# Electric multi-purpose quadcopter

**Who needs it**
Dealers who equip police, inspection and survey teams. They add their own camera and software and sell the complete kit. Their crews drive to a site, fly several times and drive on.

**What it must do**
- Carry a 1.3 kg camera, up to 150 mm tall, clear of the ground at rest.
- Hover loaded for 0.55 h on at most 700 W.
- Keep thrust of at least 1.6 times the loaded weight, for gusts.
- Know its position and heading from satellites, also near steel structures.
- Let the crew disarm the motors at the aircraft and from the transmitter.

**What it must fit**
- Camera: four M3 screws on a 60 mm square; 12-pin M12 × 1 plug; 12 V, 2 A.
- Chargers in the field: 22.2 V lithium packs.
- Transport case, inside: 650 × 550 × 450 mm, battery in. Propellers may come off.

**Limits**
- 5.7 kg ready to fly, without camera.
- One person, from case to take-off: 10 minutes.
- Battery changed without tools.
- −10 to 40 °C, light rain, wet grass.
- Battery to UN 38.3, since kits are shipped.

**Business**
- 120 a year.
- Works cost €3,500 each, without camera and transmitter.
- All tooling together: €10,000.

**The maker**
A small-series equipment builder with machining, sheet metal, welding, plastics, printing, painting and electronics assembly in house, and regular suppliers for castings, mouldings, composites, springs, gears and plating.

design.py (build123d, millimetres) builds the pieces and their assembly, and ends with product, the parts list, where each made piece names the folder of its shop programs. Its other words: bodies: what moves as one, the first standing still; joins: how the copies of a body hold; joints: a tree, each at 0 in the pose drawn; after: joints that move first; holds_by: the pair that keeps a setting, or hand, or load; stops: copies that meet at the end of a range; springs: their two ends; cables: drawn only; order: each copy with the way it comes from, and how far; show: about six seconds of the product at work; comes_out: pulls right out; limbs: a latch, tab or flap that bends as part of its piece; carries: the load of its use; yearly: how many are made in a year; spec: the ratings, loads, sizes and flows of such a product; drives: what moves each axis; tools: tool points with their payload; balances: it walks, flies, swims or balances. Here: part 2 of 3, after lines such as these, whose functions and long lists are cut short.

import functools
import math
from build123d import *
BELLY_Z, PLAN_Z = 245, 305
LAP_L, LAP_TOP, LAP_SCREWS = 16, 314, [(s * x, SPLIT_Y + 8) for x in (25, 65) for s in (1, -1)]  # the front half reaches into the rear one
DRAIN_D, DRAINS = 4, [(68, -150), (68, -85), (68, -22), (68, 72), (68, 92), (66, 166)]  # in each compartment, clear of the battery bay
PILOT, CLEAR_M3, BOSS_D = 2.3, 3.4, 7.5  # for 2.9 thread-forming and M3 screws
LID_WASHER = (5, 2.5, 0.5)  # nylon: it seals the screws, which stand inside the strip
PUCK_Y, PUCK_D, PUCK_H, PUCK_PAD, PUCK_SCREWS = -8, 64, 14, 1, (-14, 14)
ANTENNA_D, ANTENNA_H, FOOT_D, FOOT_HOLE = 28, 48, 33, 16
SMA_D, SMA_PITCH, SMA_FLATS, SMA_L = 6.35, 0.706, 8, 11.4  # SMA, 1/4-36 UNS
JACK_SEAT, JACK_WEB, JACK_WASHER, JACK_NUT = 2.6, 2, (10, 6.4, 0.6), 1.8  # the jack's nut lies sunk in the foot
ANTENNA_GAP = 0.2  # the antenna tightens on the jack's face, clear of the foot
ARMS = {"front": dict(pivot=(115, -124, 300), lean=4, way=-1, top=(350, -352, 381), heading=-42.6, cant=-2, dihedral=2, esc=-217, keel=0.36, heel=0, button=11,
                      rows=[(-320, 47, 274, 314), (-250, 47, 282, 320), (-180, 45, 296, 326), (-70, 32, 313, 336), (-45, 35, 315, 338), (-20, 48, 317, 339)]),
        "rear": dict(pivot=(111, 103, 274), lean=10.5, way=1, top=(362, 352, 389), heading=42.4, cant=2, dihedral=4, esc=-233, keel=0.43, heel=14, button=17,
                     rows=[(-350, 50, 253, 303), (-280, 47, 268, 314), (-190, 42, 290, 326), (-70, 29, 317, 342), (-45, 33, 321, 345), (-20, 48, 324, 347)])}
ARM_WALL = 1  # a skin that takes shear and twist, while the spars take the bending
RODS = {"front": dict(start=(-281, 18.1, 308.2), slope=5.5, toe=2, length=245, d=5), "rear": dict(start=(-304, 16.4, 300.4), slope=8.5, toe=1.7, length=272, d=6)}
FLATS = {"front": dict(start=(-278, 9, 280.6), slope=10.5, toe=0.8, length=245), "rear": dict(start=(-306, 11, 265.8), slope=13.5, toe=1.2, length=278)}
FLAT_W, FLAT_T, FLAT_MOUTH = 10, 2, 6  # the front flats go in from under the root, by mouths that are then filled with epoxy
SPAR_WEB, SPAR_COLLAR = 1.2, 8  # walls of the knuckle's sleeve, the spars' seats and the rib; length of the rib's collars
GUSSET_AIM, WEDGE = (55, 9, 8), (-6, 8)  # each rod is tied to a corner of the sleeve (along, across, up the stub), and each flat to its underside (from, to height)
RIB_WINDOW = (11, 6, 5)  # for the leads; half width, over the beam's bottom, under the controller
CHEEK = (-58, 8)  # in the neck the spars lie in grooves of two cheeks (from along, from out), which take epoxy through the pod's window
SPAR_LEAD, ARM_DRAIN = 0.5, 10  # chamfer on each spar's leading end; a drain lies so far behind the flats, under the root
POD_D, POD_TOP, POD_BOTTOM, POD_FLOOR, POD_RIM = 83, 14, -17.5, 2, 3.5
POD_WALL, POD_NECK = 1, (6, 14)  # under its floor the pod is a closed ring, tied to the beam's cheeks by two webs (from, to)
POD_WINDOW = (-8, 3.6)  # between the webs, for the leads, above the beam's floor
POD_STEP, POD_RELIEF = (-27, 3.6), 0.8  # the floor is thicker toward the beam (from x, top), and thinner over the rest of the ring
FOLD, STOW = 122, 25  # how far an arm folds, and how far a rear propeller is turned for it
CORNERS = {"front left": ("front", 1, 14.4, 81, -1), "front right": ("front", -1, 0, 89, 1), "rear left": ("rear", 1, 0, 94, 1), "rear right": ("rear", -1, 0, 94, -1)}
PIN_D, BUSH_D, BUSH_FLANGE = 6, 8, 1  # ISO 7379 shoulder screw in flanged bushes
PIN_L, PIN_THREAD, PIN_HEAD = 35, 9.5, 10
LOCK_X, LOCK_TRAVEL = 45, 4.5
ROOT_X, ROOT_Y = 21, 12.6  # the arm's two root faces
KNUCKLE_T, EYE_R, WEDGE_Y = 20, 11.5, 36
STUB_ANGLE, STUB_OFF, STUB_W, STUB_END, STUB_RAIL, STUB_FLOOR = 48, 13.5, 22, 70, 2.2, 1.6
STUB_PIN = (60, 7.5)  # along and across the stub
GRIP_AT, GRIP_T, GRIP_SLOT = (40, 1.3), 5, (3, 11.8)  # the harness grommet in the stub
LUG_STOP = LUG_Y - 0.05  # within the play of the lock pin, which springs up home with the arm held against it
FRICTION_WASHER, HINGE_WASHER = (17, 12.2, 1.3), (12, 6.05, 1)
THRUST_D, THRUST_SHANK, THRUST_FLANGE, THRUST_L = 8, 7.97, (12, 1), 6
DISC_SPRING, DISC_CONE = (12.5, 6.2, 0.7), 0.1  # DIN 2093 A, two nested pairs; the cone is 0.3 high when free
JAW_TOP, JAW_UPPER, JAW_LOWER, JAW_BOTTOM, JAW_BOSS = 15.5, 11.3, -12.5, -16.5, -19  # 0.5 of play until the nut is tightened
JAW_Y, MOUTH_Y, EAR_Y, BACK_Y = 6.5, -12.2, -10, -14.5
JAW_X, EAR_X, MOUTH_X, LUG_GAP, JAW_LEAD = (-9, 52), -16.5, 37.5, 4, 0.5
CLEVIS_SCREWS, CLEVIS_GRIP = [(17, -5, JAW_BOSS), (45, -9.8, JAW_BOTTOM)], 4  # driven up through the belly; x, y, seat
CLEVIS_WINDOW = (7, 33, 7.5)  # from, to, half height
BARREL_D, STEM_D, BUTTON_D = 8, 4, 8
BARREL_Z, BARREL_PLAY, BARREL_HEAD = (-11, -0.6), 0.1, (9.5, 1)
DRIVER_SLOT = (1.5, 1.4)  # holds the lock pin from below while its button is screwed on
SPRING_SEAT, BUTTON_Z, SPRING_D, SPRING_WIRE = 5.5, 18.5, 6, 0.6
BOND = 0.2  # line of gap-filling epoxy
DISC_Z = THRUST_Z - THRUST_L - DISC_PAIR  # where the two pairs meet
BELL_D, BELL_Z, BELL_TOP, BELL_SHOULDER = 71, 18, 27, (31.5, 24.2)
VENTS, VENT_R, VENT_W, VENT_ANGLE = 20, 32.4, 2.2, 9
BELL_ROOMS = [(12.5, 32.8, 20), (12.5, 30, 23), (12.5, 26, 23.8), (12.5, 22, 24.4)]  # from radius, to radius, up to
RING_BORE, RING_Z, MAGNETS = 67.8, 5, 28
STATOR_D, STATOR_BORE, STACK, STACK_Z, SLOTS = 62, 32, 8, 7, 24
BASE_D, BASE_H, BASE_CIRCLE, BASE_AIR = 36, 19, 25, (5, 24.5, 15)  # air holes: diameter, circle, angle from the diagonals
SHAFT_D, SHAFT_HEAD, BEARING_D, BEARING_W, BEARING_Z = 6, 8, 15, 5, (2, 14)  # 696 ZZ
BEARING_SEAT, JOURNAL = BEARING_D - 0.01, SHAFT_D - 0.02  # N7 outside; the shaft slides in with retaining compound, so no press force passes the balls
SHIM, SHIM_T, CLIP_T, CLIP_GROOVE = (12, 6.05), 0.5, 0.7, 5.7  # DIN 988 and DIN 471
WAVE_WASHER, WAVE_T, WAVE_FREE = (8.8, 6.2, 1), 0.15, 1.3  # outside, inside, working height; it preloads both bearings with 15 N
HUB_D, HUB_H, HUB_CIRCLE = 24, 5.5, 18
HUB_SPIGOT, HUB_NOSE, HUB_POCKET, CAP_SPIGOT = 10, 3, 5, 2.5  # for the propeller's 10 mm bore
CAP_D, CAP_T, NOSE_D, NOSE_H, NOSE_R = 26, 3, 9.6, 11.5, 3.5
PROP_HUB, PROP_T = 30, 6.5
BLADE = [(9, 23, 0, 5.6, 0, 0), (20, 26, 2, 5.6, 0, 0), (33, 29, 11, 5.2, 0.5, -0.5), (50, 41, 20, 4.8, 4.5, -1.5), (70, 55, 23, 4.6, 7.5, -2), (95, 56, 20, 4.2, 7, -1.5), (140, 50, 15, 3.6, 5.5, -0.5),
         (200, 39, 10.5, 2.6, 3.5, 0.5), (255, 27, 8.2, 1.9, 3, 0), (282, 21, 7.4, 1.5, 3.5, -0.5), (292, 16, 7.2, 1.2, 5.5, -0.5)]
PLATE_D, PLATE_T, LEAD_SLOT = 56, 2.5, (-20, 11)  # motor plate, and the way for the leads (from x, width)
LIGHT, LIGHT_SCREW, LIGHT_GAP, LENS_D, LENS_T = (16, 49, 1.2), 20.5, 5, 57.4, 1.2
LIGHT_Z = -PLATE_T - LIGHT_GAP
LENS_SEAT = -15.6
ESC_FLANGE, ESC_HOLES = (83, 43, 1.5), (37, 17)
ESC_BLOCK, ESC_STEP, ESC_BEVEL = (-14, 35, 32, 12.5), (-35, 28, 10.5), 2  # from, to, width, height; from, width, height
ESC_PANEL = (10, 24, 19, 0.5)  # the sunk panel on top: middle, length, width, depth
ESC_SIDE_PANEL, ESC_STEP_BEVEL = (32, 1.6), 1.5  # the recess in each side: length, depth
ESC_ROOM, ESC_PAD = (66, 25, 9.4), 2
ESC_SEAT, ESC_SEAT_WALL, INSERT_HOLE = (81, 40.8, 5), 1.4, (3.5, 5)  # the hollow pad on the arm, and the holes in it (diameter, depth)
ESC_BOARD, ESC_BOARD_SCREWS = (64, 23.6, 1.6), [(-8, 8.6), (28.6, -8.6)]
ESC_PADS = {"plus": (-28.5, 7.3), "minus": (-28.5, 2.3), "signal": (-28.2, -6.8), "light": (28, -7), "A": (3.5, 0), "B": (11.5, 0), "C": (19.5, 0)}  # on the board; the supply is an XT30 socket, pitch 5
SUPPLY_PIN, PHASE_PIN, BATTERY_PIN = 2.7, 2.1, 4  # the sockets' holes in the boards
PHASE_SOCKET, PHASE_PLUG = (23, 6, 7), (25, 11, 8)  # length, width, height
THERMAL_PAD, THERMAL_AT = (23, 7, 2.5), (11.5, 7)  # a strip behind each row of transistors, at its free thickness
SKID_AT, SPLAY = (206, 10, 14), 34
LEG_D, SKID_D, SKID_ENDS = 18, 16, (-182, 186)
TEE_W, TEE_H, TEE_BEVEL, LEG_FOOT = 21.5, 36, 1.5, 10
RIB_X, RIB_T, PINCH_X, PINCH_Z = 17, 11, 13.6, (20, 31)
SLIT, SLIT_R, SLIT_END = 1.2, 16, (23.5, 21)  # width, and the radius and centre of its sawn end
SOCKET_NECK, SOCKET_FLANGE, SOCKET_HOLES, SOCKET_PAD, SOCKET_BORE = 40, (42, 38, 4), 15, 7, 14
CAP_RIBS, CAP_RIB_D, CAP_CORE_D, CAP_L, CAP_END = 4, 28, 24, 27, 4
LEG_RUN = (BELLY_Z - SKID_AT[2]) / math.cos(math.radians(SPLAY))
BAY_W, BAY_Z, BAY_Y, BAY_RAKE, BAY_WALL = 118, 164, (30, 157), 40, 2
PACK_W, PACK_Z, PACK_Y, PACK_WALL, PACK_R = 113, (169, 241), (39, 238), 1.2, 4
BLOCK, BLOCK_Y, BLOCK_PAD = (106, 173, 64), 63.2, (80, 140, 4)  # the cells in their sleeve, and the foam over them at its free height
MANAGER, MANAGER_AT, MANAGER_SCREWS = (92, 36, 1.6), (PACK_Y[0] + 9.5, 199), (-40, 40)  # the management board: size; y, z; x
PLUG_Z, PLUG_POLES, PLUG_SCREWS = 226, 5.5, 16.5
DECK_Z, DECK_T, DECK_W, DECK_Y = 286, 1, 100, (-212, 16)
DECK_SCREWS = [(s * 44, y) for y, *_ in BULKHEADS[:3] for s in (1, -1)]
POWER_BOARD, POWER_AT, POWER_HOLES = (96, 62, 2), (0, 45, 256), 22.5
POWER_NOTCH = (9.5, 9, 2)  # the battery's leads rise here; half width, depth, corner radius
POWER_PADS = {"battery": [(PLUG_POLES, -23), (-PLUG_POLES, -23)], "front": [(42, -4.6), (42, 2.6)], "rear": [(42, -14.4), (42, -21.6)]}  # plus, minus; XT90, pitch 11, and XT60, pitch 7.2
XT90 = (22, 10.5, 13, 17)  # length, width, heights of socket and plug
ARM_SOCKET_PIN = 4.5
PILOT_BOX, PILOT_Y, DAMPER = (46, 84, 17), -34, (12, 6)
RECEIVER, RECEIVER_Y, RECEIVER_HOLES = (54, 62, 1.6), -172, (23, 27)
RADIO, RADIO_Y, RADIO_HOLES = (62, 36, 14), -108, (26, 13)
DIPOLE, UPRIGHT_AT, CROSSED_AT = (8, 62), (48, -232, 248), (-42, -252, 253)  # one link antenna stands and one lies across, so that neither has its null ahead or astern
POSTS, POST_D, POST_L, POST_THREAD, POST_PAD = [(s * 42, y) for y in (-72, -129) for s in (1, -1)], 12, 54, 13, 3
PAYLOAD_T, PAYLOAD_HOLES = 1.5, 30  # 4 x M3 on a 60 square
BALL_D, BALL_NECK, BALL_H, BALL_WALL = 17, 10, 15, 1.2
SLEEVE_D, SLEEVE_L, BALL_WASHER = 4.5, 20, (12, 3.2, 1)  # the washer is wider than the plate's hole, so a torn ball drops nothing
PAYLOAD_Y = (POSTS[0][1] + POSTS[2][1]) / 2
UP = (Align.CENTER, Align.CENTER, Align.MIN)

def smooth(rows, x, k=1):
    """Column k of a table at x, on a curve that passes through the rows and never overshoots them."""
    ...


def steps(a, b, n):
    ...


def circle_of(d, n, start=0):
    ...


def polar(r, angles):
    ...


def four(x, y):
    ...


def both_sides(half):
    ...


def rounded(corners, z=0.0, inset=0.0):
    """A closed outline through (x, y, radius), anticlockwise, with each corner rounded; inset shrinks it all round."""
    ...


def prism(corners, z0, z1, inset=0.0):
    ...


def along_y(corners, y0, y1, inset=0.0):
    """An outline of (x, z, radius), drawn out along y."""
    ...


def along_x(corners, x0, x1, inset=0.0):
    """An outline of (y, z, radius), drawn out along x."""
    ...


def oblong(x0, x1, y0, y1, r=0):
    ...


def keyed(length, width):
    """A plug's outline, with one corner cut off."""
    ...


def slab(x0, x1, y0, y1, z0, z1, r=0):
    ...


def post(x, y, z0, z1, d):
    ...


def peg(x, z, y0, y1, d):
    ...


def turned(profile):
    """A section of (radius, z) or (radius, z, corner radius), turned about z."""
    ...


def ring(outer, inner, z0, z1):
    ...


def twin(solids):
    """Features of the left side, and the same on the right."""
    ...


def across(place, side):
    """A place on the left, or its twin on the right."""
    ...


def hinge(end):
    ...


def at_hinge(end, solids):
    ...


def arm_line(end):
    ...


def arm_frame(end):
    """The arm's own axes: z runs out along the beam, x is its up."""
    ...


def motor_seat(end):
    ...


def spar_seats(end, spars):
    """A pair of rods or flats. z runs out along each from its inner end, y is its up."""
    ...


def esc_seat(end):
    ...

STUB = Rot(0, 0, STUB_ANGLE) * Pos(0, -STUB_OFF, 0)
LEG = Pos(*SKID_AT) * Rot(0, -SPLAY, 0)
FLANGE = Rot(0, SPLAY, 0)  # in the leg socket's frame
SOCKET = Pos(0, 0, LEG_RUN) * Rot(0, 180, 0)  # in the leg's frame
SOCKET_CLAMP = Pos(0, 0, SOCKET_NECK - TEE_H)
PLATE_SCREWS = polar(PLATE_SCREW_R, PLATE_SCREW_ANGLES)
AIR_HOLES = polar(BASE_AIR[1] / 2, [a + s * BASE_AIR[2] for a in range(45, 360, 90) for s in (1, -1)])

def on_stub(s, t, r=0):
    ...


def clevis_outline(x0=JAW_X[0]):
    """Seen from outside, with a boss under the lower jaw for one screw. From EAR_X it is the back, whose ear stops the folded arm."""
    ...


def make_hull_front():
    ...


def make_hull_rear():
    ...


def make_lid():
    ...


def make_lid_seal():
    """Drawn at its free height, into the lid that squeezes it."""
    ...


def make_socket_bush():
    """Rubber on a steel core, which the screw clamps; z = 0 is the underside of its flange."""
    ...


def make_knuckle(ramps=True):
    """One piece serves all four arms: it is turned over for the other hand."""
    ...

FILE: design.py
def make_harness_grommet():
    """Grips the leads in the knuckle, so that folding doesn't pull on their solder joints"""
    inner, t = STUB_W / 2 - STUB_RAIL, KNUCKLE_T / 2
    with BuildPart() as grommet:
        with BuildSketch():
            add(Face(rounded(oblong(0.8 - inner, inner, STUB_FLOOR - t, t + BOND, 1))))
            with Locations((GRIP_AT[1], 0)):
                SlotOverall(GRIP_SLOT[1], GRIP_SLOT[0], rotation=90, mode=Mode.SUBTRACT)
                Rectangle(1, KNUCKLE_T, align=(Align.CENTER, Align.MIN), mode=Mode.SUBTRACT)  # the leads are laid in here
        extrude(amount=GRIP_T)
    return grommet.part


def fold_stop_x():
    """Where the knuckle's outer face crosses the ears' plane when the arm is folded."""
    normal = math.atan2(WEDGE_Y, ROOT_X) + math.acos(EYE_R / math.hypot(ROOT_X, WEDGE_Y)) + math.radians(FOLD)
    return (EYE_R - EAR_Y * math.sin(normal)) / math.cos(normal)


def clevis(hand, lead_in=JAW_LEAD):
    """The fixed half of a fold joint, bonded and screwed into the hull"""
    x0, x1, h = CLEVIS_WINDOW
    fork = lambda x: oblong(x, MOUTH_X, JAW_LOWER, JAW_UPPER, 3.2)
    with BuildPart() as block:
        add([along_y(clevis_outline(), EAR_Y - 1, JAW_Y), along_y(clevis_outline(EAR_X), BACK_Y, EAR_Y)])
        add([along_y(fork(-30), EAR_Y, JAW_Y + 1), along_y(fork(fold_stop_x()), MOUTH_Y, JAW_Y + 1)], mode=Mode.SUBTRACT)
        if lead_in:
            add(Solid.make_loft([Plane.XZ * rounded(fork(-30), -y, -flare) for y, flare in ((JAW_Y - lead_in, 0), (JAW_Y, lead_in))]), mode=Mode.SUBTRACT)
        add(slab(MOUTH_X - 1, 60, LUG_STOP, JAW_Y + 1, -LUG_GAP, LUG_GAP), mode=Mode.SUBTRACT)  # its floor stops the unfolded arm
        add([along_y(oblong(x0, x1, -h, h, 5), BACK_Y - 1, 0), post(0, 0, 0, JAW_TOP, PIN_D), post(0, 0, JAW_BOTTOM, 0, THRUST_D)], mode=Mode.SUBTRACT)
        add([hole for x, y, z in CLEVIS_SCREWS for hole in (post(x, y, z, z + 7.5, 3), post(x, y, z, z + 9.5, 2.5))], mode=Mode.SUBTRACT)
        add([post(LOCK_X, 0, JAW_BOTTOM, BARREL_Z[0], BARREL_HEAD[0] + 0.5), post(LOCK_X, 0, JAW_BOTTOM, 0, BARREL_D), post(LOCK_X, 0, 0, JAW_TOP, STEM_D + 0.2),
             post(LOCK_X, 0, SPRING_SEAT, JAW_TOP, SPRING_D + 0.6), post(LOCK_X, 0, BUTTON_Z - LOCK_TRAVEL, JAW_TOP, BUTTON_D + 0.4)], mode=Mode.SUBTRACT)
        if hand < 0:
            mirror(about=Plane.XZ, mode=Mode.REPLACE)
    return block.part


def make_clevis_a():
    return clevis(1)


def make_clevis_b():
    return clevis(-1)


def make_thrust_sleeve():
    """Slides in the lower jaw: it guides the pivot screw, and passes the springs' force to the knuckle. z = 0 is its flange's face"""
    (flange, t), r, bore = THRUST_FLANGE, THRUST_SHANK / 2, PIN_D / 2
    with BuildPart() as sleeve:
        add(turned([(bore, -THRUST_L), (r - 0.2, -THRUST_L), (r, 0.2 - THRUST_L), (r, -t), (flange / 2, -t), (flange / 2, -0.4), (flange / 2 - 0.4, 0), (bore + 0.3, 0), (bore, -0.3)]))
    return sleeve.part


def lock_pin_profile():
    """The barrel stands in the lower half of the knuckle's keyhole; pressed down, by the button or the lug's ramp, only the stem is left in it."""
    r, s, (seat, top), head, low = (BARREL_D - BARREL_PLAY) / 2, STEM_D / 2, BARREL_Z, BARREL_HEAD[0] / 2, BARREL_Z[0] - BARREL_HEAD[1]
    return [(0, low), (head - 0.3, low), (head, low + 0.3), (head, seat), (r, seat), (r, top - 0.3), (r - 0.3, top), (s, top), (s, BUTTON_Z),
            (1.1, BUTTON_Z), (1.1, BUTTON_Z + 1.2), (1.5, BUTTON_Z + 1.2), (1.5, BUTTON_Z + 5.6), (1.1, BUTTON_Z + 6), (0, BUTTON_Z + 6)]


def make_lock_pin():
    with BuildPart() as pin:
        add(turned(lock_pin_profile()))
        add(slab(-BARREL_D, BARREL_D, -DRIVER_SLOT[0] / 2, DRIVER_SLOT[0] / 2, -30, BARREL_Z[0] - BARREL_HEAD[1] + DRIVER_SLOT[1]), mode=Mode.SUBTRACT)
    return pin.part


def lock_button(end):
    r, length = BUTTON_D / 2, ARMS[end]["button"]
    with BuildPart() as button:
        add(turned([(0, 0), (r - 0.3, 0), (r, 0.3), (r, length - 0.8), (r - 0.8, length), (0, length)]))
        add([post(0, 0, 0, 7.2, 3), post(0, 0, 0, 9, 2.5)], mode=Mode.SUBTRACT)
    return button.part


def make_lock_button():
    return lock_button("front")


def make_rear_lock_button():
    return lock_button("rear")


def make_lock_spring():
    with BuildPart() as spring:
        add(ring(SPRING_D, SPRING_D - 2 * SPRING_WIRE, 0, BUTTON_Z - SPRING_SEAT))
    return spring.part


def arm_beam(end, hollow=False):
    rows, wires = ARMS[end]["rows"], []
    for s in steps(rows[0][0], rows[-1][0], 15):
        w, z0, z1 = (smooth(rows, s, k) for k in (1, 2, 3))
        wires.append(Plane.YZ.offset(s) * rounded(both_sides([(w * ARMS[end]["keel"], z0, 6), (w / 2, z1 - w * 0.09, 3), (w * 0.2, z1, 12)]), 0, ARM_WALL * hollow))
    return arm_line(end) * Solid.make_loft(wires)


def rod(end, z0, z1, grow=0):
    return post(0, 0, z0, z1, RODS[end]["d"] + 2 * grow)


def flat(z0, z1, grow=0):
    return slab(-FLAT_W / 2 - grow, FLAT_W / 2 + grow, -FLAT_T / 2 - grow, FLAT_T / 2 + grow, z0, z1)


def root_seats(end):
    """Gussets round the rods and wedges round the flats, which lead the spars' push and pull into the knuckle's sleeve."""
    (s, t, z), r, half = GUSSET_AIM, RODS[end]["d"] / 2 + SPAR_WEB, FLAT_W / 2 + SPAR_WEB
    aims = [hinge(end) * Pos(x, -ARMS[end]["way"] * y, z) for x, y, _ in (on_stub(s, t), on_stub(s, -t))]
    seats = [seat * slab(-half, half, *WEDGE, -40, 60) for seat in spar_seats(end, FLATS)]
    for seat in spar_seats(end, RODS):
        x, y = min((tuple((seat.inverse() * aim).position)[:2] for aim in aims), key=lambda p: math.hypot(*p))
        seats.append(seat * Rot(0, 0, math.degrees(math.atan2(y, x))) * slab(-r, math.hypot(x, y) + r, -r, r, -40, 60, r - 0.2))
    return [k.cut(*at_hinge(end, [STUB * slab(STUB_END, 200, -100, 100, -100, 100)])) for k in seats]


def spar_rib(end):
    """A frame under the controller's outer screws, with collars for the rods."""
    (half, over, under), x, rows = RIB_WINDOW, ESC_HOLES[0], ARMS[end]["rows"]
    along = ARMS[end]["esc"] + x
    depth, z = smooth(rows, along, 3) - smooth(rows, along, 2), (spar_seats(end, RODS)[0].inverse() * esc_seat(end) * Pos(x, 0, 0)).position.Z
    frame = slab(x - SPAR_WEB / 2, x + SPAR_WEB / 2, -40, 40, -60, 1).cut(along_x(oblong(-half, half, over - depth, -under, 3), x - 2, x + 2))
    return [esc_seat(end) * frame, *(seat * rod(end, z - SPAR_COLLAR / 2, z + SPAR_COLLAR / 2, SPAR_WEB) for seat in spar_seats(end, RODS))]


def spar_holes(end):
    """The spars slide in from the root, to the ends of their holes."""
    flat_hole = [flat(-60, FLATS[end]["length"], BOND)]
    if end == "front":
        flat_hole.append(slab(-FLAT_W / 2 - BOND, FLAT_W / 2 + BOND, -10, 0, -60, FLAT_MOUTH))
    return [*(seat * rod(end, -60, RODS[end]["length"], BOND) for seat in spar_seats(end, RODS)), *(seat * k for seat in spar_seats(end, FLATS) for k in flat_hole)]


def pod_rooms():
    """Motor well with a pilot for the base, lamp room with a pilot for the plate, and the hollow ring between"""
    r, lens, plate, base, (web, web_end) = POD_D / 2, LENS_D / 2 + 0.4, PLATE_D / 2 + BOND, BASE_D / 2 + BOND, POD_NECK
    ring_room = turned(oblong(lens + POD_WALL, r - POD_WALL, POD_BOTTOM + POD_WALL, 0, 2)).cut(slab(-r, 0, web, web_end, -30, 30), slab(-r, 0, -web_end, -web, -30, 30))
    skirt = turned([(r - POD_RIM - 2, POD_FLOOR), (r - POD_WALL, POD_FLOOR, 1), (r - POD_WALL, POD_TOP - 4.5), (r - POD_RIM - 2, POD_TOP - 1)]).cut(slab(-r, -r / 2, -r, r, -30, 30))  # the rim is thin under its lip, except at the beam
    well = turned([(0, POD_BOTTOM - 1), (lens, POD_BOTTOM - 1), (lens, -PLATE_T - 1), (plate, -PLATE_T), (plate, 0), (base, 0), (base, POD_FLOOR - 0.5), (base + 0.5, POD_FLOOR), (r - POD_RIM - 1.5, POD_FLOOR), (r - POD_RIM, POD_FLOOR + 1.5), (r - POD_RIM, POD_TOP + 1), (0, POD_TOP + 1)])
    relief = turned(oblong(lens + POD_WALL, r - POD_WALL, -5, POD_RELIEF, 1)).cut(slab(-r, -r / 3, -r, r, -30, 30))
    return [*skirt.solids(), relief, well.cut(slab(-r, POD_STEP[0], -r, r, 1, POD_STEP[1])),
            *ring_room.solids(), along_x(oblong(-web, web, *POD_WINDOW, 1), -r - 2, -lens + 4), slab(-37, LEAD_SLOT[0], -web, web, -5, POD_TOP, 3),
            *(post(x, y, POD_BOTTOM - 1, POD_FLOOR + 1, 4.5) for x, y in polar(34, (0, 70, -70, 135, -135, 180))), *(post(x, y, -1, POD_FLOOR + 1, 2.8) for x, y in PLATE_SCREWS + circle_of(2 * LIGHT_SCREW, 2, 90))]  # powder and rain leave by the six holes


@functools.cache
def arm(end):
    """A left arm with its pod, where it stands when locked."""
    pod, esc, r, t = motor_seat(end), esc_seat(end), POD_D / 2, KNUCKLE_T / 2 + BOND
    root = lambda inset: at_hinge(end, [prism(oblong(ROOT_X + BOND, 600, ROOT_Y, 600, ARMS[end]["heel"]), -200, 200, inset)])
    half, (neck, cheek), (flat_x, _, flat_z) = STUB_W / 2 + BOND, CHEEK, FLATS[end]["start"]
    (seat_l, seat_w, seat_h), (insert_d, insert_l) = ESC_SEAT, INSERT_HOLE
    with BuildPart() as room:
        add(arm_beam(end, hollow=True))
        add(esc * slab(1 - ESC_ROOM[0] / 2, ESC_ROOM[0] / 2 - 1, ESC_SEAT_WALL - seat_w / 2, seat_w / 2 - ESC_SEAT_WALL, -seat_h - 0.5, -ESC_SEAT_WALL))
        add(root(ARM_WALL), mode=Mode.INTERSECT)
        add(at_hinge(end, [STUB * s for s in (slab(0, STUB_END, -half - SPAR_WEB, half + SPAR_WEB, -t - SPAR_WEB, t + SPAR_WEB), post(STUB_PIN[0], -STUB_PIN[1], -40, 0, 7))]), mode=Mode.SUBTRACT)  # sleeve for the knuckle
        add([esc * post(x, y, -insert_l - 1.5, 1, 2 * insert_d) for x, y in four(*ESC_HOLES)] + [pod * post(0, 0, -30, 30, POD_D + 0.4)], mode=Mode.SUBTRACT)
        add([*root_seats(end), *spar_rib(end), *(arm_line(end) * slab(neck, 0, y0, y1, 200, 400) for y0, y1 in ((cheek, 40), (-40, -cheek)))], mode=Mode.SUBTRACT)
    with BuildPart() as limb:
        add(arm_beam(end))
        add(root(0), mode=Mode.INTERSECT)
        add(pod * turned([(0, POD_BOTTOM), (r, POD_BOTTOM, 3), (r, POD_TOP, 2.5), (0, POD_TOP)]))
        add(esc * slab(-seat_l / 2, seat_l / 2, -seat_w / 2, seat_w / 2, -seat_h, 0, 3))
        add(room.part, mode=Mode.SUBTRACT)
        add([pod * cut for cut in pod_rooms()], mode=Mode.SUBTRACT)
        add([*spar_holes(end), arm_line(end) * post(flat_x - ARM_DRAIN, 0, 200, flat_z, DRAIN_D)], mode=Mode.SUBTRACT)
        add([esc * slab(-ESC_ROOM[0] / 2, ESC_ROOM[0] / 2, -ESC_ROOM[1] / 2, ESC_ROOM[1] / 2, -7, 1, 3), *(esc * post(x, y, -insert_l, 1, insert_d) for x, y in four(*ESC_HOLES))], mode=Mode.SUBTRACT)
        add(at_hinge(end, [STUB * slab(0, STUB_END + 3, -half, half, -t, t), STUB * post(STUB_PIN[0], -STUB_PIN[1], -45, t + 2, 3),
                           prism([(ROOT_X - 1, 10, 0), (ROOT_X + 8, 10, 0), (ROOT_X + 7, 27, 0), (ROOT_X - 1, 29, 0)], -t, t)]), mode=Mode.SUBTRACT)
    return limb.part


def handed_arm(end, side):
    with BuildPart() as limb:
        add(arm_frame(end).inverse() * arm(end))
        if side < 0:
            mirror(about=Plane.XZ, mode=Mode.REPLACE)
    return limb.part


def make_arm_front_left():
    return handed_arm("front", 1)


def make_arm_front_right():
    return handed_arm("front", -1)


def make_arm_rear_left():
    return handed_arm("rear", 1)


def make_arm_rear_right():
    return handed_arm("rear", -1)


def pointed(bar):
    with BuildPart() as stock:
        add(bar)
        chamfer(stock.edges().group_by(Axis.Z)[-1], SPAR_LEAD)
    return stock.part


def spar(end):
    return pointed(flat(0, FLATS[end]["length"]))


def upper_spar(end):
    return pointed(rod(end, 0, RODS[end]["length"]))


# ================================================================ Motor, hub and propeller
def make_motor_plate():
    """Screwed into a recess under the pod's floor, so that thrust presses it home"""
    x, w = LEAD_SLOT
    with BuildPart() as plate:
        with BuildSketch():
            Circle(PLATE_D / 2)
            add(Face(rounded(oblong(-40, x, -w / 2, w / 2, 2))), mode=Mode.SUBTRACT)
            Circle(6, mode=Mode.SUBTRACT)
            with PolarLocations(BASE_AIR[1] / 2 * math.cos(math.radians(BASE_AIR[2])), 4, 45):
                SlotCenterToCenter(BASE_AIR[1] * math.sin(math.radians(BASE_AIR[2])), BASE_AIR[0], rotation=90, mode=Mode.SUBTRACT)
            for places, d in ((polar(22.5, (0, 22, -22, 67, -67, 115, -115)), 6.5), (circle_of(BASE_CIRCLE, 4), CLEAR_M3), (PLATE_SCREWS + circle_of(2 * LIGHT_SCREW, 2, 90), 2.5)):
                with Locations(*places):
                    Circle(d / 2, mode=Mode.SUBTRACT)
        extrude(amount=-PLATE_T)
    return plate.part


def make_motor_base():
    """Carries the stator outside and both bearings inside"""
    b, seat, (low, high) = BEARING_SEAT / 2, STATOR_BORE / 2 - 0.02, BEARING_Z
    with BuildPart() as base:
        add(turned([(b + 0.3, 0), (BASE_D / 2 - 0.4, 0), (BASE_D / 2, 0.4), (BASE_D / 2, STACK_Z), (seat, STACK_Z), (seat, STACK_Z + STACK + 0.5), (seat - 0.5, STACK_Z + STACK + 1), (b + 1.5, STACK_Z + STACK + 1),
                    (b + 1.5, BASE_H), (b + 0.3, BASE_H), (b, BASE_H - 0.3), (b, high), (b - 1, high), (b - 1, low + BEARING_W), (b, low + BEARING_W), (b, 0.3)]))
        add([post(x, y, 0, BASE_H, BASE_AIR[0]) for x, y in AIR_HOLES], mode=Mode.SUBTRACT)
        add([post(x, y, 0, z, d) for x, y in circle_of(BASE_CIRCLE, 4) for z, d in ((8, 3), (BASE_H, 2.5))], mode=Mode.SUBTRACT)
    return base.part


def bell_outside():
    """From the spigot that the magnet ring sits on, over the shoulder, to the hub's seat."""
    spigot = RING_BORE / 2 - 0.02
    return [(spigot - 0.3, BELL_Z - 1.8), (spigot, BELL_Z - 1.5), (spigot, BELL_Z), (BELL_D / 2, BELL_Z), (BELL_D / 2, BELL_Z + 2.2), BELL_SHOULDER, (HUB_D / 2 + 1, BELL_TOP)]


def make_motor_bell():
    with BuildPart() as bell:
        add(turned([(SHAFT_D / 2, BELL_Z - 1.8), *bell_outside(), (SHAFT_D / 2 + 0.3, BELL_TOP), (SHAFT_D / 2, BELL_TOP - 0.3)]))
        add([ring(2 * b, 2 * a, 10, z) for a, b, z in BELL_ROOMS] + [post(0, 0, 10, BASE_H + WAVE_WASHER[2], 30)], mode=Mode.SUBTRACT)
        with BuildSketch(Plane.XY.offset(BASE_H + 0.5)):
            with PolarLocations(VENT_R, VENTS):
                SlotCenterToCenter(VENT_R * math.radians(VENT_ANGLE), VENT_W, rotation=90)
        extrude(amount=10, mode=Mode.SUBTRACT)
        add([post(x, y, 10, BELL_TOP, 3) for x, y in circle_of(HUB_CIRCLE, 4, 45)], mode=Mode.SUBTRACT)
    return bell.part


def shaft_profile():
    """Head on top, a press seat for the bell, the bearings' seat, and the circlip's groove."""
    r, h, top, g, clip = JOURNAL / 2, SHAFT_HEAD / 2 - 0.02, BELL_TOP + 3.5, CLIP_GROOVE / 2, BEARING_Z[0] - SHIM_T
    return [(0, -0.6), (r - 0.3, -0.6), (r, -0.3), (r, clip - CLIP_T - 0.1), (g, clip - CLIP_T - 0.1), (g, clip), (r, clip), (r, BASE_H + 0.2), (SHAFT_D / 2 + 0.015, BASE_H + 0.8), (SHAFT_D / 2 + 0.015, BELL_TOP), (h, BELL_TOP), (h, top - 0.4), (h - 0.4, top), (0, top)]


def make_motor_shaft():
    with BuildPart() as shaft:
        add(turned(shaft_profile()))
    return shaft.part


def make_stator():
    r, z0, z1 = STATOR_D / 2, STACK_Z, STACK_Z + STACK
    with BuildPart() as stator:
        add(ring(STATOR_BORE + 7, STATOR_BORE, z0, z1))
        with PolarLocations(0, SLOTS):
            add(prism([(19, -1.2, 0), (r - 1.4, -1.2, 0), (r - 1.4, -3, 0), (r - 0.15, -3, 0), (r - 0.15, 3, 0), (r - 1.4, 3, 0), (r - 1.4, 1.2, 0), (19, 1.2, 0)], z0, z1))  # tooth
            add(prism([(20, -2.3, 0), (r - 1.8, -3.5, 0), (r - 1.8, 3.5, 0), (20, 2.3, 0)], z0 - 2.6, z1 + 2.6))  # coil
    return stator.part


def make_magnet_ring():
    with BuildPart() as rotor:
        add(ring(BELL_D, RING_BORE, RING_Z, BELL_Z))
        with PolarLocations(0, MAGNETS):
            add(slab(STATOR_D / 2 + 0.5, RING_BORE / 2 + 0.3, -2.9, 2.9, STACK_Z - 0.5, STACK_Z + STACK + 0.5))
    return rotor.part

def make_hub():
    r, s, top = HUB_D / 2, HUB_SPIGOT / 2 - 0.025, HUB_H + HUB_NOSE
    with BuildPart() as hub:
        add(turned([(SHAFT_HEAD / 2 + 0.3, 0), (r - 0.4, 0), (r, 0.4), (r, HUB_H), (s, HUB_H), (s, top - 0.4), (s - 0.4, top), (0, top), (0, HUB_POCKET), (SHAFT_HEAD / 2, HUB_POCKET), (SHAFT_HEAD / 2, 0.3)]))
        add([post(x, y, 0, HUB_H, 3.2) for x, y in circle_of(HUB_CIRCLE, 4, 45)], mode=Mode.SUBTRACT)
    return hub.part


def make_cap():
    r, s, n = CAP_D / 2, HUB_SPIGOT / 2 - 0.025, NOSE_D / 2
    with BuildPart() as cap:
        add(turned([(0, -CAP_SPIGOT), (s - 0.4, -CAP_SPIGOT), (s, 0.4 - CAP_SPIGOT), (s, 0), (r, 0), (r, CAP_T - 0.3), (r - 0.3, CAP_T), (n, CAP_T), (n, CAP_T + NOSE_H, NOSE_R), (0, CAP_T + NOSE_H)]))
        with Locations(*[(x, y, CAP_T) for x, y in circle_of(HUB_CIRCLE, 4, 45)]):
            CounterSinkHole(1.6, 3.36, CAP_T, 90)
    return cap.part


def propeller(hand):
    wires = []
    for k in steps(0, 1, 22):
        r = BLADE[0][0] + (BLADE[-1][0] - BLADE[0][0]) * (0.55 * k + 0.45 * k * k * (3 - 2 * k))
        chord, pitch, thick, back, lift = (smooth(BLADE, r, i) for i in range(1, 6))
        foil = min(max((r - 20) / 40, 0), 1)  # from the plain root to a cambered section
        section = [Vector(r, hand * chord / 2 * math.cos(t), thick / 2 * math.sin(t) * (1 + 0.4 * foil * math.cos(t)) + 0.03 * foil * chord * (math.sin(t) ** 2 - 0.5)) for t in steps(0, 2 * math.pi, 12)[:-1]]
        wires.append(Wire([Edge.make_spline([p.rotate(Axis.X, hand * pitch) + (0, -hand * back, lift + PROP_T / 2) for p in section], periodic=True, parameters=list(range(13)))]))
    with BuildPart() as prop:
        Cylinder(PROP_HUB / 2, PROP_T, align=UP)
        with PolarLocations(0, 2):
            add(Solid.make_loft(wires))
        add([post(0, 0, -1, 8, HUB_SPIGOT), *(post(x, y, -1, 8, 3.1) for x, y in circle_of(HUB_CIRCLE, 4, 45))], mode=Mode.SUBTRACT)
    return prop.part


def make_propeller_cw():
    return propeller(-1)


def make_propeller_ccw():
    return propeller(1)


def board(size, corner, *holes):
    """A bare board; holes are (diameter, places)."""
    with BuildPart() as bare:
        with BuildSketch():
            RectangleRounded(*size[:2], corner)
            for d, places in holes:
                with Locations(*places):
                    Circle(d / 2, mode=Mode.SUBTRACT)
        extrude(amount=size[2])
    return bare.part


def make_light_board():
    return board(LIGHT, 3, (3.2, circle_of(2 * LIGHT_SCREW, 2, 90)))


def make_lens():
    """Closes the pod from below and clamps the light board"""
    with BuildPart() as lens:
        add(post(0, 0, POD_BOTTOM, POD_BOTTOM + LENS_T, LENS_D))
        for x, y in circle_of(2 * LIGHT_SCREW, 2, 90):
            add([post(x, y, POD_BOTTOM, LENS_SEAT + 1.5, 9.5), post(x, y, POD_BOTTOM, LIGHT_Z - LIGHT[2], 6.5)])
            add([post(x, y, POD_BOTTOM, LENS_SEAT, 6.5), post(x, y, POD_BOTTOM, 0, 2.9)], mode=Mode.SUBTRACT)
    return lens.part


# ================================================================ Speed controller and power board
def esc_ledges():
    """Two ledges in the housing carry the board"""
    (xa, ya), (xb, yb), (x, y), r, s = *ESC_BOARD_SCREWS, (ESC_ROOM[0] / 2, ESC_ROOM[1] / 2), 2.1, 2.8
    return [[(xa - s - 3, y + 0.5, 0), (xa - s - 3, y, 0), (xa - s, y, r), (xa - s, ya - s, r), (xa + s, ya - s, r), (xa + s, y, r), (xa + s + 3, y, 0), (xa + s + 3, y + 0.5, 0)],
            [(xb - s - 3, -y - 0.5, 0), (x + 0.5, -y - 0.5, 0), (x + 0.5, yb + s + 3, 0), (x, yb + s + 3, 0), (x, yb + s, r), (xb - s, yb + s, r), (xb - s, -y, r), (xb - s - 3, -y, 0)]]


def make_esc_housing(details=True):
    (length, width, t), (x0, x1, w, h), (step_x, step_w, step_h), (room_l, room_w, ceiling) = ESC_FLANGE, ESC_BLOCK, ESC_STEP, ESC_ROOM
    middle, panel_l, panel_w, panel_depth = ESC_PANEL
    with BuildPart() as housing:
        add(slab(x0, x1, -w / 2, w / 2, 0, h, 3))
        chamfer(housing.edges().group_by(Axis.Z)[-1], ESC_BEVEL)
        add([slab(-length / 2, length / 2, -width / 2, width / 2, 0, t, 2.5), slab(step_x, 0, -step_w / 2, step_w / 2, 0, step_h, 3)])
        add(slab(middle - panel_l / 2, middle + panel_l / 2, -panel_w / 2, panel_w / 2, h - panel_depth, h, 2.2), mode=Mode.SUBTRACT)
        if details:
            side_l, side_depth = ESC_SIDE_PANEL
            add([slab(middle - side_l / 2, middle + side_l / 2, y, y + 8, t, h, 2.2) for y in (w / 2 - side_depth, side_depth - w / 2 - 8)], mode=Mode.SUBTRACT)
            add(along_y([(step_x - 1, step_h - ESC_STEP_BEVEL - 1, 0), (step_x + ESC_STEP_BEVEL + 1, step_h + 1, 0), (step_x - 1, step_h + 1, 0)], -width, width), mode=Mode.SUBTRACT)
        add(slab(-room_l / 2, room_l / 2, -room_w / 2, room_w / 2, 0, ceiling, 2.2), mode=Mode.SUBTRACT)
        add([prism(ledge, ceiling - ESC_PAD, ceiling + 0.5) for ledge in esc_ledges()])
        add([post(x, y, ceiling - ESC_PAD, ceiling - ESC_PAD + z, d) for x, y in ESC_BOARD_SCREWS for z, d in ((3.1, 2), (3.7, 1.6))], mode=Mode.SUBTRACT)
        add([post(x, y, 0, t, 2.8) for x, y in four(*ESC_HOLES)], mode=Mode.SUBTRACT)
    return housing.part


def make_esc_board():
    return board(ESC_BOARD, 2, (2.2, [(x, -y) for x, y in ESC_BOARD_SCREWS]), (SUPPLY_PIN, [ESC_PADS["plus"], ESC_PADS["minus"]]), (PHASE_PIN, [ESC_PADS[k] for k in "ABC"]))


def make_phase_socket():
    """Stands on the board; one corner is cut off as its key."""
    length, width, h = PHASE_SOCKET
    return bought([prism(keyed(length, width), 0, h), *(post(ESC_PADS[k][0] - ESC_PADS["B"][0], 0, -ESC_BOARD[2], 1, PHASE_PIN - 0.1) for k in "ABC")])


def make_phase_plug():
    """An angled plug, whose contacts clip in after the motor's leads are threaded; z = 0 is the socket's top."""
    length, width, h = PHASE_PLUG
    return bought(slab(-length / 2, length / 2, -width / 2, width / 2, -3, h - 3, 1.5), [prism(keyed(*PHASE_SOCKET[:2]), -4, 0)])


def make_thermal_pad():
    with BuildPart() as pad:
        Box(*THERMAL_PAD, align=UP)
    return pad.part


def make_power_board():
    arms = [(s * x, y) for end in ARMS for x, y in POWER_PADS[end] for s in (1, -1)]
    w, depth, r = POWER_NOTCH
    with BuildPart() as bare:
        add(board(POWER_BOARD, 3, (3.2, four(POWER_HOLES, POWER_HOLES)), (BATTERY_PIN, POWER_PADS["battery"]), (ARM_SOCKET_PIN, arms)))
        add(slab(-w, w, POWER_BOARD[1] / 2 - depth, POWER_BOARD[1], -1, 3, r), mode=Mode.SUBTRACT)
    return bare.part


def make_supply_socket():
    length, width, h, _ = XT90
    return bought([prism(keyed(length, width), 0, h), *(post(s * PLUG_POLES, 0, -POWER_BOARD[2], 1, BATTERY_PIN - 0.1) for s in (1, -1))], [prism(keyed(length, width), 3, h + 1, 1)])


def make_supply_plug():
    """z = 0 is the socket's top."""
    length, width, h, plug_h = XT90
    return bought([prism(keyed(length, width), 0, plug_h), prism(keyed(length, width), 3.5 - h, 1, 1)])


# ================================================================ Landing gear
def clamp_rib():
    w = TEE_W / 2
    return along_y([(0, 4, 0), (w, 4, 0), (w, 8, 3.2), (RIB_X, 16, 4), (RIB_X, TEE_H, 3), (0, TEE_H, 0)], -RIB_T / 2, RIB_T / 2)


def clamp_cuts():
    """The leg's bore, the slit, and the holes of the pinch screws: clear in front, tapped behind."""
    x, z = SLIT_END
    return [post(0, 0, LEG_FOOT, TEE_H, LEG_D), peg(x, z, -SLIT / 2, SLIT / 2, 2 * SLIT_R), slab(x - SLIT_R, x, -SLIT / 2, SLIT / 2, z, TEE_H + 1),
            *(peg(PINCH_X, z, -RIB_T, 0, 3.2) for z in PINCH_Z), *(peg(PINCH_X, z, 0, RIB_T, 3) for z in PINCH_Z)]


def make_tee():
    w = TEE_W / 2
    with BuildPart() as tee:
        with BuildSketch(Plane.XZ):
            Circle(w)
            Rectangle(TEE_W, TEE_H, align=(Align.CENTER, Align.MIN))
        extrude(amount=w, both=True)
        chamfer([e for e in tee.edges() if abs(abs(e.center().Y) - w) < 1e-3 and e.center().Z < TEE_H - 1], TEE_BEVEL)
        add(clamp_rib())
        add([peg(0, 0, -w, w, SKID_D + 0.1), *clamp_cuts()], mode=Mode.SUBTRACT)
    return tee.part


def leg_socket(side):
    """z runs down the leg from where its axis meets the belly. Left and right differ, so that all pinch screws face the nose"""
    w, (length, width, t), sin, cos = TEE_W / 2, SOCKET_FLANGE, math.sin(math.radians(SPLAY)), math.cos(math.radians(SPLAY))
    on_flange = lambda along, up, r=0: (along * cos + up * sin, up * cos - along * sin, r)
    neck = [on_flange(-length / 2, 0), on_flange(length / 2, 0), on_flange(length / 2, t), (w, (t - w * sin) / cos, 3.2), (w, SOCKET_NECK, 0), (-w, SOCKET_NECK, 0), (-w, (t + w * sin) / cos, 2.2), on_flange(-length / 2, t)]
    with BuildPart() as socket:
        add([along_y(neck, -w, w), FLANGE * slab(-length / 2, length / 2, -width / 2, width / 2, 0, t), SOCKET_CLAMP * clamp_rib()])
        add([SOCKET_CLAMP * cut for cut in clamp_cuts()] + [FLANGE * post(x, y, 0, t, 3) for x, y in four(SOCKET_HOLES, SOCKET_HOLES)] + [post(0, 0, -10, SOCKET_NECK, SOCKET_BORE)], mode=Mode.SUBTRACT)
        if side < 0:
            mirror(about=Plane.XZ, mode=Mode.REPLACE)
    return socket.part


def make_leg_socket():
    return leg_socket(1)


def make_right_leg_socket():
    return leg_socket(-1)


def make_leg():
    with BuildPart() as tube:
        add(ring(LEG_D, LEG_D - 2, LEG_FOOT, LEG_RUN - (SOCKET_NECK - TEE_H + LEG_FOOT)))
    return tube.part


def make_skid():
    with BuildPart() as tube:
        add(ring(SKID_D, SKID_D - 2, SKID_ENDS[0] + CAP_END, SKID_ENDS[1] - CAP_END))
    return tube.part


def make_skid_cap():
    """z = 0 is its closed end. It is stretched over the tube."""
    pitch, r, core, bore = CAP_L / CAP_RIBS, CAP_RIB_D / 2, CAP_CORE_D / 2, SKID_D / 2 - 0.15
    ribs = [p for k in range(CAP_RIBS) for p in ((core - 2 * (k == 0), k * pitch, 0 if k == 0 else 0.5), (r, k * pitch + 1.6, 2), (r, (k + 1) * pitch - 1.6, 2))]
    with BuildPart() as cap:
        add(turned([(0, 0), *ribs, (core - 1, CAP_L), (bore + 0.8, CAP_L), (bore, CAP_L - 1.5), (bore, CAP_END), (0, CAP_END)]))
    return cap.part


# ================================================================ Deck and payload mount
def deck_holes():
    return [*DECK_SCREWS, *((x, y + RECEIVER_Y) for x, y in four(*RECEIVER_HOLES)), *((x, y + RADIO_Y) for x, y in four(*RADIO_HOLES))]


def make_deck_plate():
    with BuildPart() as deck:
        add(slab(-DECK_W / 2, DECK_W / 2, *DECK_Y, 0, DECK_T, 6))
        add([slab(-w, w, y0, y1, 0, DECK_T, 5) for w, y0, y1 in ((17, -204, -140), (20, -130, -86), (16, -56, -12))], mode=Mode.SUBTRACT)
        add(twin([slab(33, 44, y0, y1, 0, DECK_T, 5) for y0, y1 in ((-206, -188), (-174, -111), (-95, -52), (-46, -2))]), mode=Mode.SUBTRACT)  # ways for cables
        add([post(x, y, 0, DECK_T, CLEAR_M3) for x, y in deck_holes()], mode=Mode.SUBTRACT)
    return deck.part


def make_payload_plate():
    x, y = POSTS[0][0], POSTS[0][1] - PAYLOAD_Y
    with BuildPart() as plate:
        add(slab(-x - 9, x + 9, -y - 9, y + 9, -PAYLOAD_T / 2, PAYLOAD_T / 2, 9))
        add([slab(-22, 22, -28, 28, -1, 1, 8), *twin([slab(28, 42, -17, 17, -1, 1, 6)])], mode=Mode.SUBTRACT)
        add([post(*p, -1, 1, BALL_NECK) for p in four(x, y)] + [post(*p, -1, 1, CLEAR_M3) for p in four(PAYLOAD_HOLES, PAYLOAD_HOLES)], mode=Mode.SUBTRACT)
    return plate.part


def post_profile():
    """z = 0 is its head, which flares out under the belly."""
    r = POST_D / 2
    return [(r - 0.5, -POST_L), (r, 0.5 - POST_L), (r, -20), (r + 3.5, -8), (r + 3.5, 0)]


def make_payload_post():
    with BuildPart() as pillar:
        add(turned([(0, -POST_L), *post_profile(), (0, 0)]))
        add([hole for d, depth in ((3, POST_THREAD), (2.5, POST_THREAD + 2)) for hole in (post(0, 0, -depth, 0, d), post(0, 0, -POST_L, depth - POST_L, d))], mode=Mode.SUBTRACT)
    return pillar.part


# ================================================================ Bought units
def bought(solids, less=()):
    with BuildPart() as unit:
        add(solids)
        if less:
            add(less, mode=Mode.SUBTRACT)
    return unit.part


def make_antenna():
    r = ANTENNA_D / 2
    return bought(turned([(0, 0), (r, 0), (r - 0.3, ANTENNA_H, 3), (0, ANTENNA_H)]), [post(0, 0, 0, SMA_L - JACK_SEAT - JACK_WEB - ANTENNA_GAP, SMA_D)])


def make_sma_jack():
    return bought([hexagon(SMA_FLATS, -2.5, 0), post(0, 0, 0, SMA_L, SMA_D), post(0, 0, -12, -2, 4.5)])


def make_jack_nut():
    return bought(hexagon(SMA_FLATS, 0, JACK_NUT), [post(0, 0, -1, 3, SMA_D)])


def make_puck():
    r = PUCK_D / 2
    dome = turned([(0, 0), (r - 3, 0), (r, 3, 2), (r - 0.5, 6.5, 3), (r - 12, PUCK_H - 2, 30), (6, PUCK_H, 20), (0, PUCK_H)])
    seam, switch = ring(PUCK_D + 2, PUCK_D - 1.6, 3.6, 4.2), post(0, r - 12, 6, PUCK_H - 1, 7)
    return bought([dome, switch, *(post(0, s, 0.1 - PUCK_PAD, 1, 6) for s in PUCK_SCREWS)], [seam, *(post(0, s, -PUCK_PAD, 6, 3) for s in PUCK_SCREWS)])  # it stands on two bosses, with its gasket squeezed


def make_puck_pad():
    return bought(ring(44, 10, -0.25, PUCK_PAD + 0.25), [post(0, s, -1, 2, 6.5) for s in PUCK_SCREWS])


def make_flight_controller():
    w, length, h = PILOT_BOX
    return bought([slab(-w / 2, w / 2, -length / 2, length / 2, 0, h, 4), slab(-19, 19, -19, 19, h - 1, h + 15, 3)],
                  [slab(x - 4, x + 4, y - 2, y + 2, h - 4, h + 1) for x in (-15, -5, 5, 15) for y in (-35, -27, 27, 35)])  # sockets


def make_damper():
    return bought(post(0, 0, 0, DAMPER[1], DAMPER[0]))


def make_receiver():
    """A board on four tapped feet, with its shielded module and two coaxial sockets."""
    w, length, t = RECEIVER
    return bought([slab(-w / 2, w / 2, -length / 2, length / 2, 6, 6 + t, 2), slab(-11, 11, -14, 4, 7, 11), slab(-6, 6, length / 2 - 6, length / 2, 7, 12),
                   *(post(x, y, 0, 6.5, 5.5) for x, y in four(*RECEIVER_HOLES)), *(post(x, -length / 2 + 6, 7, 17, SMA_D) for x in (-10, 10))], [post(x, y, 0, 6, 3) for x, y in four(*RECEIVER_HOLES)])


def make_radio():
    w, length, h = RADIO
    return bought(slab(-w / 2, w / 2, -length / 2, length / 2, 0, h, 3), [post(x, y, 0, 6, 3) for x, y in four(*RADIO_HOLES)] + [slab(x - 1.2, x + 1.2, -20, 20, h - 3, h + 1) for x in steps(-20, 20, 8)])


def make_dipole():
    return bought(turned([(0, 0), (DIPOLE[0] / 2, 0, 2), (DIPOLE[0] / 2, DIPOLE[1], 1), (0, DIPOLE[1])]))


def make_payload_socket():
    """Put through the belly from inside."""
    return bought([post(0, 0, 0, 2, 15), post(0, 0, -9.5, 6.5, 12)], [post(0, 0, -10, -1, 9.6)])


def make_socket_nut():
    return bought(hexagon(14, -2, 0), [post(0, 0, -3, 1, 12)])


def make_damping_ball():
    """Drawn under its load; z = 0 is the middle of the plate, which its neck is buttoned into."""
    r, neck, t, bore = BALL_D / 2, BALL_NECK / 2, PAYLOAD_T / 2, SLEEVE_D / 2
    belly = -(BALL_H + 2) / 2
    outside = [(neck, -BALL_H), (r + 1, belly, 6), (neck + 1, -2), (neck + 1, -t), (neck, -t), (neck, t), (neck + 1, t), (neck + 1, t + 0.6), (neck - 0.5, t + 1.8)]
    inside = [(neck - BALL_WALL, t + 1.8), (neck - BALL_WALL, -2), (r + 1 - 1.2 * BALL_WALL, belly, 4.8), (neck - 0.2, 2 - BALL_H), (bore, 2 - BALL_H), (bore, -BALL_H)]
    return bought(turned(outside + inside))


def make_disc_spring():
    """Drawn at its working height; its outer edge stands on z = 0."""
    outer, inner, t = DISC_SPRING
    return bought(turned([(inner / 2, DISC_CONE), (outer / 2, 0), (outer / 2, t), (inner / 2, DISC_CONE + t)]))


def make_wave_washer():
    """Three waves, drawn at their free height into the bell that squeezes them."""
    outer, inner, _ = WAVE_WASHER
    height = lambda a: (WAVE_FREE - WAVE_T) * (1 - math.cos(math.radians(3 * a))) / 2
    with BuildPart() as spring:
        with PolarLocations(0, 3):
            add(Solid.make_loft([Rot(0, 0, a) * (Plane.XZ * rounded(oblong(inner / 2, outer / 2, height(a), height(a) + WAVE_T))) for a in steps(0, 120, 12)]))
    return spring.part


def make_lock_nut():
    """ISO 7040, M5"""
    return bought([hexagon(8, 0, 4.7), turned([(0, 4), (3.75, 4), (3.75, 5.6), (3.2, 6.2), (0, 6.2)])], [post(0, 0, -1, 7, 5)])


def make_bush():
    """Oversize outside, as supplied for an H7 hole."""
    return bought(turned([(PIN_D / 2 + 0.02, -5), (BUSH_D / 2 - 0.3, -5), (BUSH_D / 2 + 0.03, -4.5), (BUSH_D / 2 + 0.03, 0), (6, 0), (6, BUSH_FLANGE), (PIN_D / 2 + 0.3, BUSH_FLANGE), (PIN_D / 2 + 0.02, BUSH_FLANGE - 0.3)]))


def make_inner_ring():
    return bought(ring(8.9, SHAFT_D, 0, BEARING_W))


def make_outer_ring():
    return bought(turned([(4.6, 0.3), (6.3, 0.3), (6.3, 0), (BEARING_D / 2, 0), (BEARING_D / 2, BEARING_W), (6.3, BEARING_W), (6.3, BEARING_W - 0.3), (4.6, BEARING_W - 0.3)]))


def make_circlip():
    r = CLIP_GROOVE / 2
    return bought([post(0, 0.26, 0, CLIP_T, 2 * r + 2.1), slab(-3.1, 3.1, -4.6, -1.7, 0, CLIP_T)], [post(0, 0, 0, CLIP_T, 2 * r), slab(-0.75, 0.75, -6, 0, 0, CLIP_T), *(post(x, -3.7, 0, CLIP_T, 1.2) for x in (-1.95, 1.95))])


def make_insert():
    return bought(ring(3.5, 2.5, -4, 0))


def washer(outer, inner, t):
    return bought(ring(outer, inner, 0, t))


def hexagon(flats, z0, z1):
    return prism([(x, y, 0) for x, y in circle_of(flats * 2 / math.sqrt(3), 6)], z0, z1)


def shank(d, length):
    return [(0, -length), (0.38 * d, -length), (d / 2, 0.12 * d - length)]


def cap_screw(d, length):
    """ISO 4762"""
    head, key = {2: (3.8, 1.5), 3: (5.5, 2.5)}[d]
    return bought(turned([*shank(d, length), (d / 2, 0), (head / 2, 0), (head / 2, 0.9 * d), (0.45 * head, d), (0, d)]), [hexagon(key, 0.45 * d, d)])


def button_screw(d, length):
    """ISO 7380"""
    head, h, key = {2.5: (4.7, 1.4, 1.5), 3: (5.7, 1.65, 2)}[d]
    return bought(turned([*shank(d, length), (d / 2, 0), (head / 2, 0), (head / 2, 0.15 * h), (0.36 * head, h, 0.5 * h), (0, h)]), [hexagon(key, 0.3 * h, h)])


def countersunk_screw(length):
    """ISO 10642, M3"""
    return bought(turned([*shank(3, length), (1.5, -1.86), (3.36, 0), (0, 0)]), [hexagon(2, -1.2, 0)])


def forming_screw(length):
    """Pan head, 2.9, for plastics"""
    return bought(turned([(0, -length), (0.3, -length), (1.45, 2.3 - length), (1.45, 0), (2.75, 0), (2.75, 2.4, 1.1), (0, 2.4)]), [slab(-1.4, 1.4, -0.35, 0.35, 1.1, 3), slab(-0.35, 0.35, -1.4, 1.4, 1.1, 3)])


def make_pivot_screw():
    """ISO 7379, 6 x 35, M5; z = 0 is the end of the shoulder."""
    r = PIN_D / 2 - 0.01
    return bought(turned([*shank(5, PIN_THREAD), (2.5, -2.4), (1.93, -2.4), (1.93, 0), (r - 0.2, 0), (r, 0.2), (r, PIN_L - 2), (2.82, PIN_L - 2), (2.82, PIN_L), (PIN_HEAD / 2, PIN_L), (PIN_HEAD / 2, PIN_L + 4.1),
                          (PIN_HEAD / 2 - 0.4, PIN_L + 4.5), (0, PIN_L + 4.5)]), [hexagon(3, PIN_L + 2.1, PIN_L + 5)])


# ================================================================ Assembly
FLIP = Rot(180, 0, 0)


def copies(piece, count, skip=0):
    return [f"{piece}-{skip + k + 1}" for k in range(count)]


class Corner:
    """The places of one arm's joints and pieces, as it stands."""

    def __init__(self, name):
        self.name = name
        self.end, self.side, self.folded, angle, self.turn = CORNERS[name]
        self.hand = -ARMS[self.end]["way"] * self.side
        self.hinge = across(hinge(self.end), self.side)
        self.swung = self.hinge * Rot(0, 0, self.hand * self.folded)
        self.arm = self.swung * self.hinge.inverse()
        self.beam = self.arm * across(arm_frame(self.end), self.side)
        self.knuckle = self.swung * (FLIP if self.hand < 0 else Location())
        self.lock = self.hinge * Pos(LOCK_X, 0, 0)
        self.esc = self.arm * across(esc_seat(self.end), self.side)
        self.esc_board = self.esc * Pos(0, 0, ESC_ROOM[2] - ESC_PAD) * FLIP
        self.motor = self.arm * across(motor_seat(self.end), self.side)
        self.phases = self.esc_board * Pos(*ESC_PADS["B"], ESC_BOARD[2])
        self.rod_seats, self.flat_seats = ([self.arm * across(seat, self.side) for seat in spar_seats(self.end, spars)] for spars in (RODS, FLATS))
        self.light = self.motor * Pos(0, 0, LIGHT_Z) * FLIP
        self.rotor = self.motor * Rot(0, 0, angle * self.side)
        self.number, pair, colour = list(CORNERS).index(name) + 1, list(ARMS).index(self.end) + 1, "Black" if self.turn > 0 else "Red"
        self.clevis, self.shell, self.hull = f"Clevis {'A' if self.hand > 0 else 'B'}-{pair}", f"Arm {name}-1", f"Hull {self.end}-1"
        self.button = f"{'Lock button' if self.end == 'front' else 'Rear lock button'}-{1 if self.side > 0 else 2}"
        self.rods, self.flats = (copies(f"{self.end.title()} {name}", 2, 0 if self.side > 0 else 2) for name in ("upper spar", "spar"))
        self.hub, self.cap, self.propeller = f"{colour} hub-{pair}", f"{colour} cap-{pair}", f"Propeller {'CCW' if self.turn > 0 else 'CW'}-{pair}"

    def __getitem__(self, piece):
        """This corner's copy of a piece that each corner has once."""
        return f"{piece}-{self.number}"

    def some(self, piece, each):
        return copies(piece, each, each * (self.number - 1))


corners = fl, fr, rl, rr = [Corner(name) for name in CORNERS]
legs = [LEG, Pos(0, 2 * SKID_AT[1], 0) * Rot(0, 0, 180) * LEG]
clamps = [clamp for p, s in zip(legs, (1, -1)) for clamp in ((p, 1), (p * SOCKET * SOCKET_CLAMP, s))]  # and the side that their screws go in from
skids = [Pos(s * SKID_AT[0], *SKID_AT[1:]) * Rot(-90, 0, 0) for s in (1, -1)]
on_deck = lambda x, y, z=0: Pos(x, y, DECK_Z + DECK_T + z)
pack_cap = Pos(0, *MANAGER_AT) * Rot(-90, 0, 0)
cells = Pos(0, BLOCK_Y, PACK_Z[0] + PACK_WALL)
socket_ears = [Pos(s * PLUG_SCREWS, BAY_Y[0] + BAY_WALL + 2.5, PLUG_Z) * Rot(-90, 0, 0) for s in (1, -1)]
power, pilot = Pos(*POWER_AT) * Rot(0, 0, 180) * Pos(0, 0, POWER_BOARD[2]), on_deck(0, PILOT_Y, DAMPER[1] + PILOT_BOX[2])  # their top faces
supply = power * Pos(0, POWER_PADS["battery"][0][1], 0)
disc_springs = [Pos(0, 0, DISC_Z) * turn * Pos(0, 0, k * DISC_SPRING[2]) for turn, nested in ((Location(), (1, 0)), (FLIP, (0, 1))) for k in nested]  # from the top down

if __name__ == "__main__":
    clevis_a, clevis_b, knuckle, bush, pivot_screw, thrust_sleeve, disc_spring, lock_nut = make_clevis_a(), make_clevis_b(), make_knuckle(), make_bush(), make_pivot_screw(), make_thrust_sleeve(), make_disc_spring(), make_lock_nut()
    lock_pin, button, rear_button, spring = make_lock_pin(), make_lock_button(), make_rear_lock_button(), make_lock_spring()
    front_spar, rear_spar, front_upper_spar, rear_upper_spar = spar("front"), spar("rear"), upper_spar("front"), upper_spar("rear")
    plate, base, stator, bell, magnets, shaft, inner, outer, circlip = make_motor_plate(), make_motor_base(), make_stator(), make_motor_bell(), make_magnet_ring(), make_motor_shaft(), make_inner_ring(), make_outer_ring(), make_circlip()
    wave_washer, hub, cap, prop_cw, prop_ccw, light, lens = make_wave_washer(), make_hub(), make_cap(), make_propeller_cw(), make_propeller_ccw(), make_light_board(), make_lens()
    housing, esc_board, thermal_pad, phase_socket, phase_plug, harness_grommet = make_esc_housing(), make_esc_board(), make_thermal_pad(), make_phase_socket(), make_phase_plug(), make_harness_grommet()
    tee, leg, skid, skid_cap, pillar, ball = make_tee(), make_leg(), make_skid(), make_skid_cap(), make_payload_post(), make_damping_ball()
    antenna, jack, jack_nut, damper, dipole, socket_bush = make_antenna(), make_sma_jack(), make_jack_nut(), make_damper(), make_dipole(), make_socket_bush()
    friction_washer, hinge_washer, lid_washer, jack_washer, ball_washer = (washer(*sizes) for sizes in (FRICTION_WASHER, HINGE_WASHER, LID_WASHER, JACK_WASHER, BALL_WASHER))
    shim, spacer, insert, sleeve, stub_pin = washer(*SHIM, SHIM_T), washer(6, 3.2, LIGHT_GAP), make_insert(), washer(SLEEVE_D, 3.1, SLEEVE_L), washer(3, 1.8, 24)
    m2x4, m25x6, m25x16, m3x6, m3x8, m3x10, m3x12, m3x30 = cap_screw(2, 4), button_screw(2.5, 6), button_screw(2.5, 16), *(button_screw(3, n) for n in (6, 8, 10, 12, 30))
    prop_screw, short_screw = countersunk_screw(20), forming_screw(9.5)
    assembly = Compound(children=[
        Location() * make_hull_front(),  # Hull front-1
        Location() * make_hull_rear(),  # Hull rear-1
        *[Pos(x, y, BELLY_Z) * FLIP * short_screw for x, y in LAP_SCREWS],  # Lap screw
        Location() * make_lid(),  # Lid-1
        Location() * make_lid_seal(),  # Lid seal-1
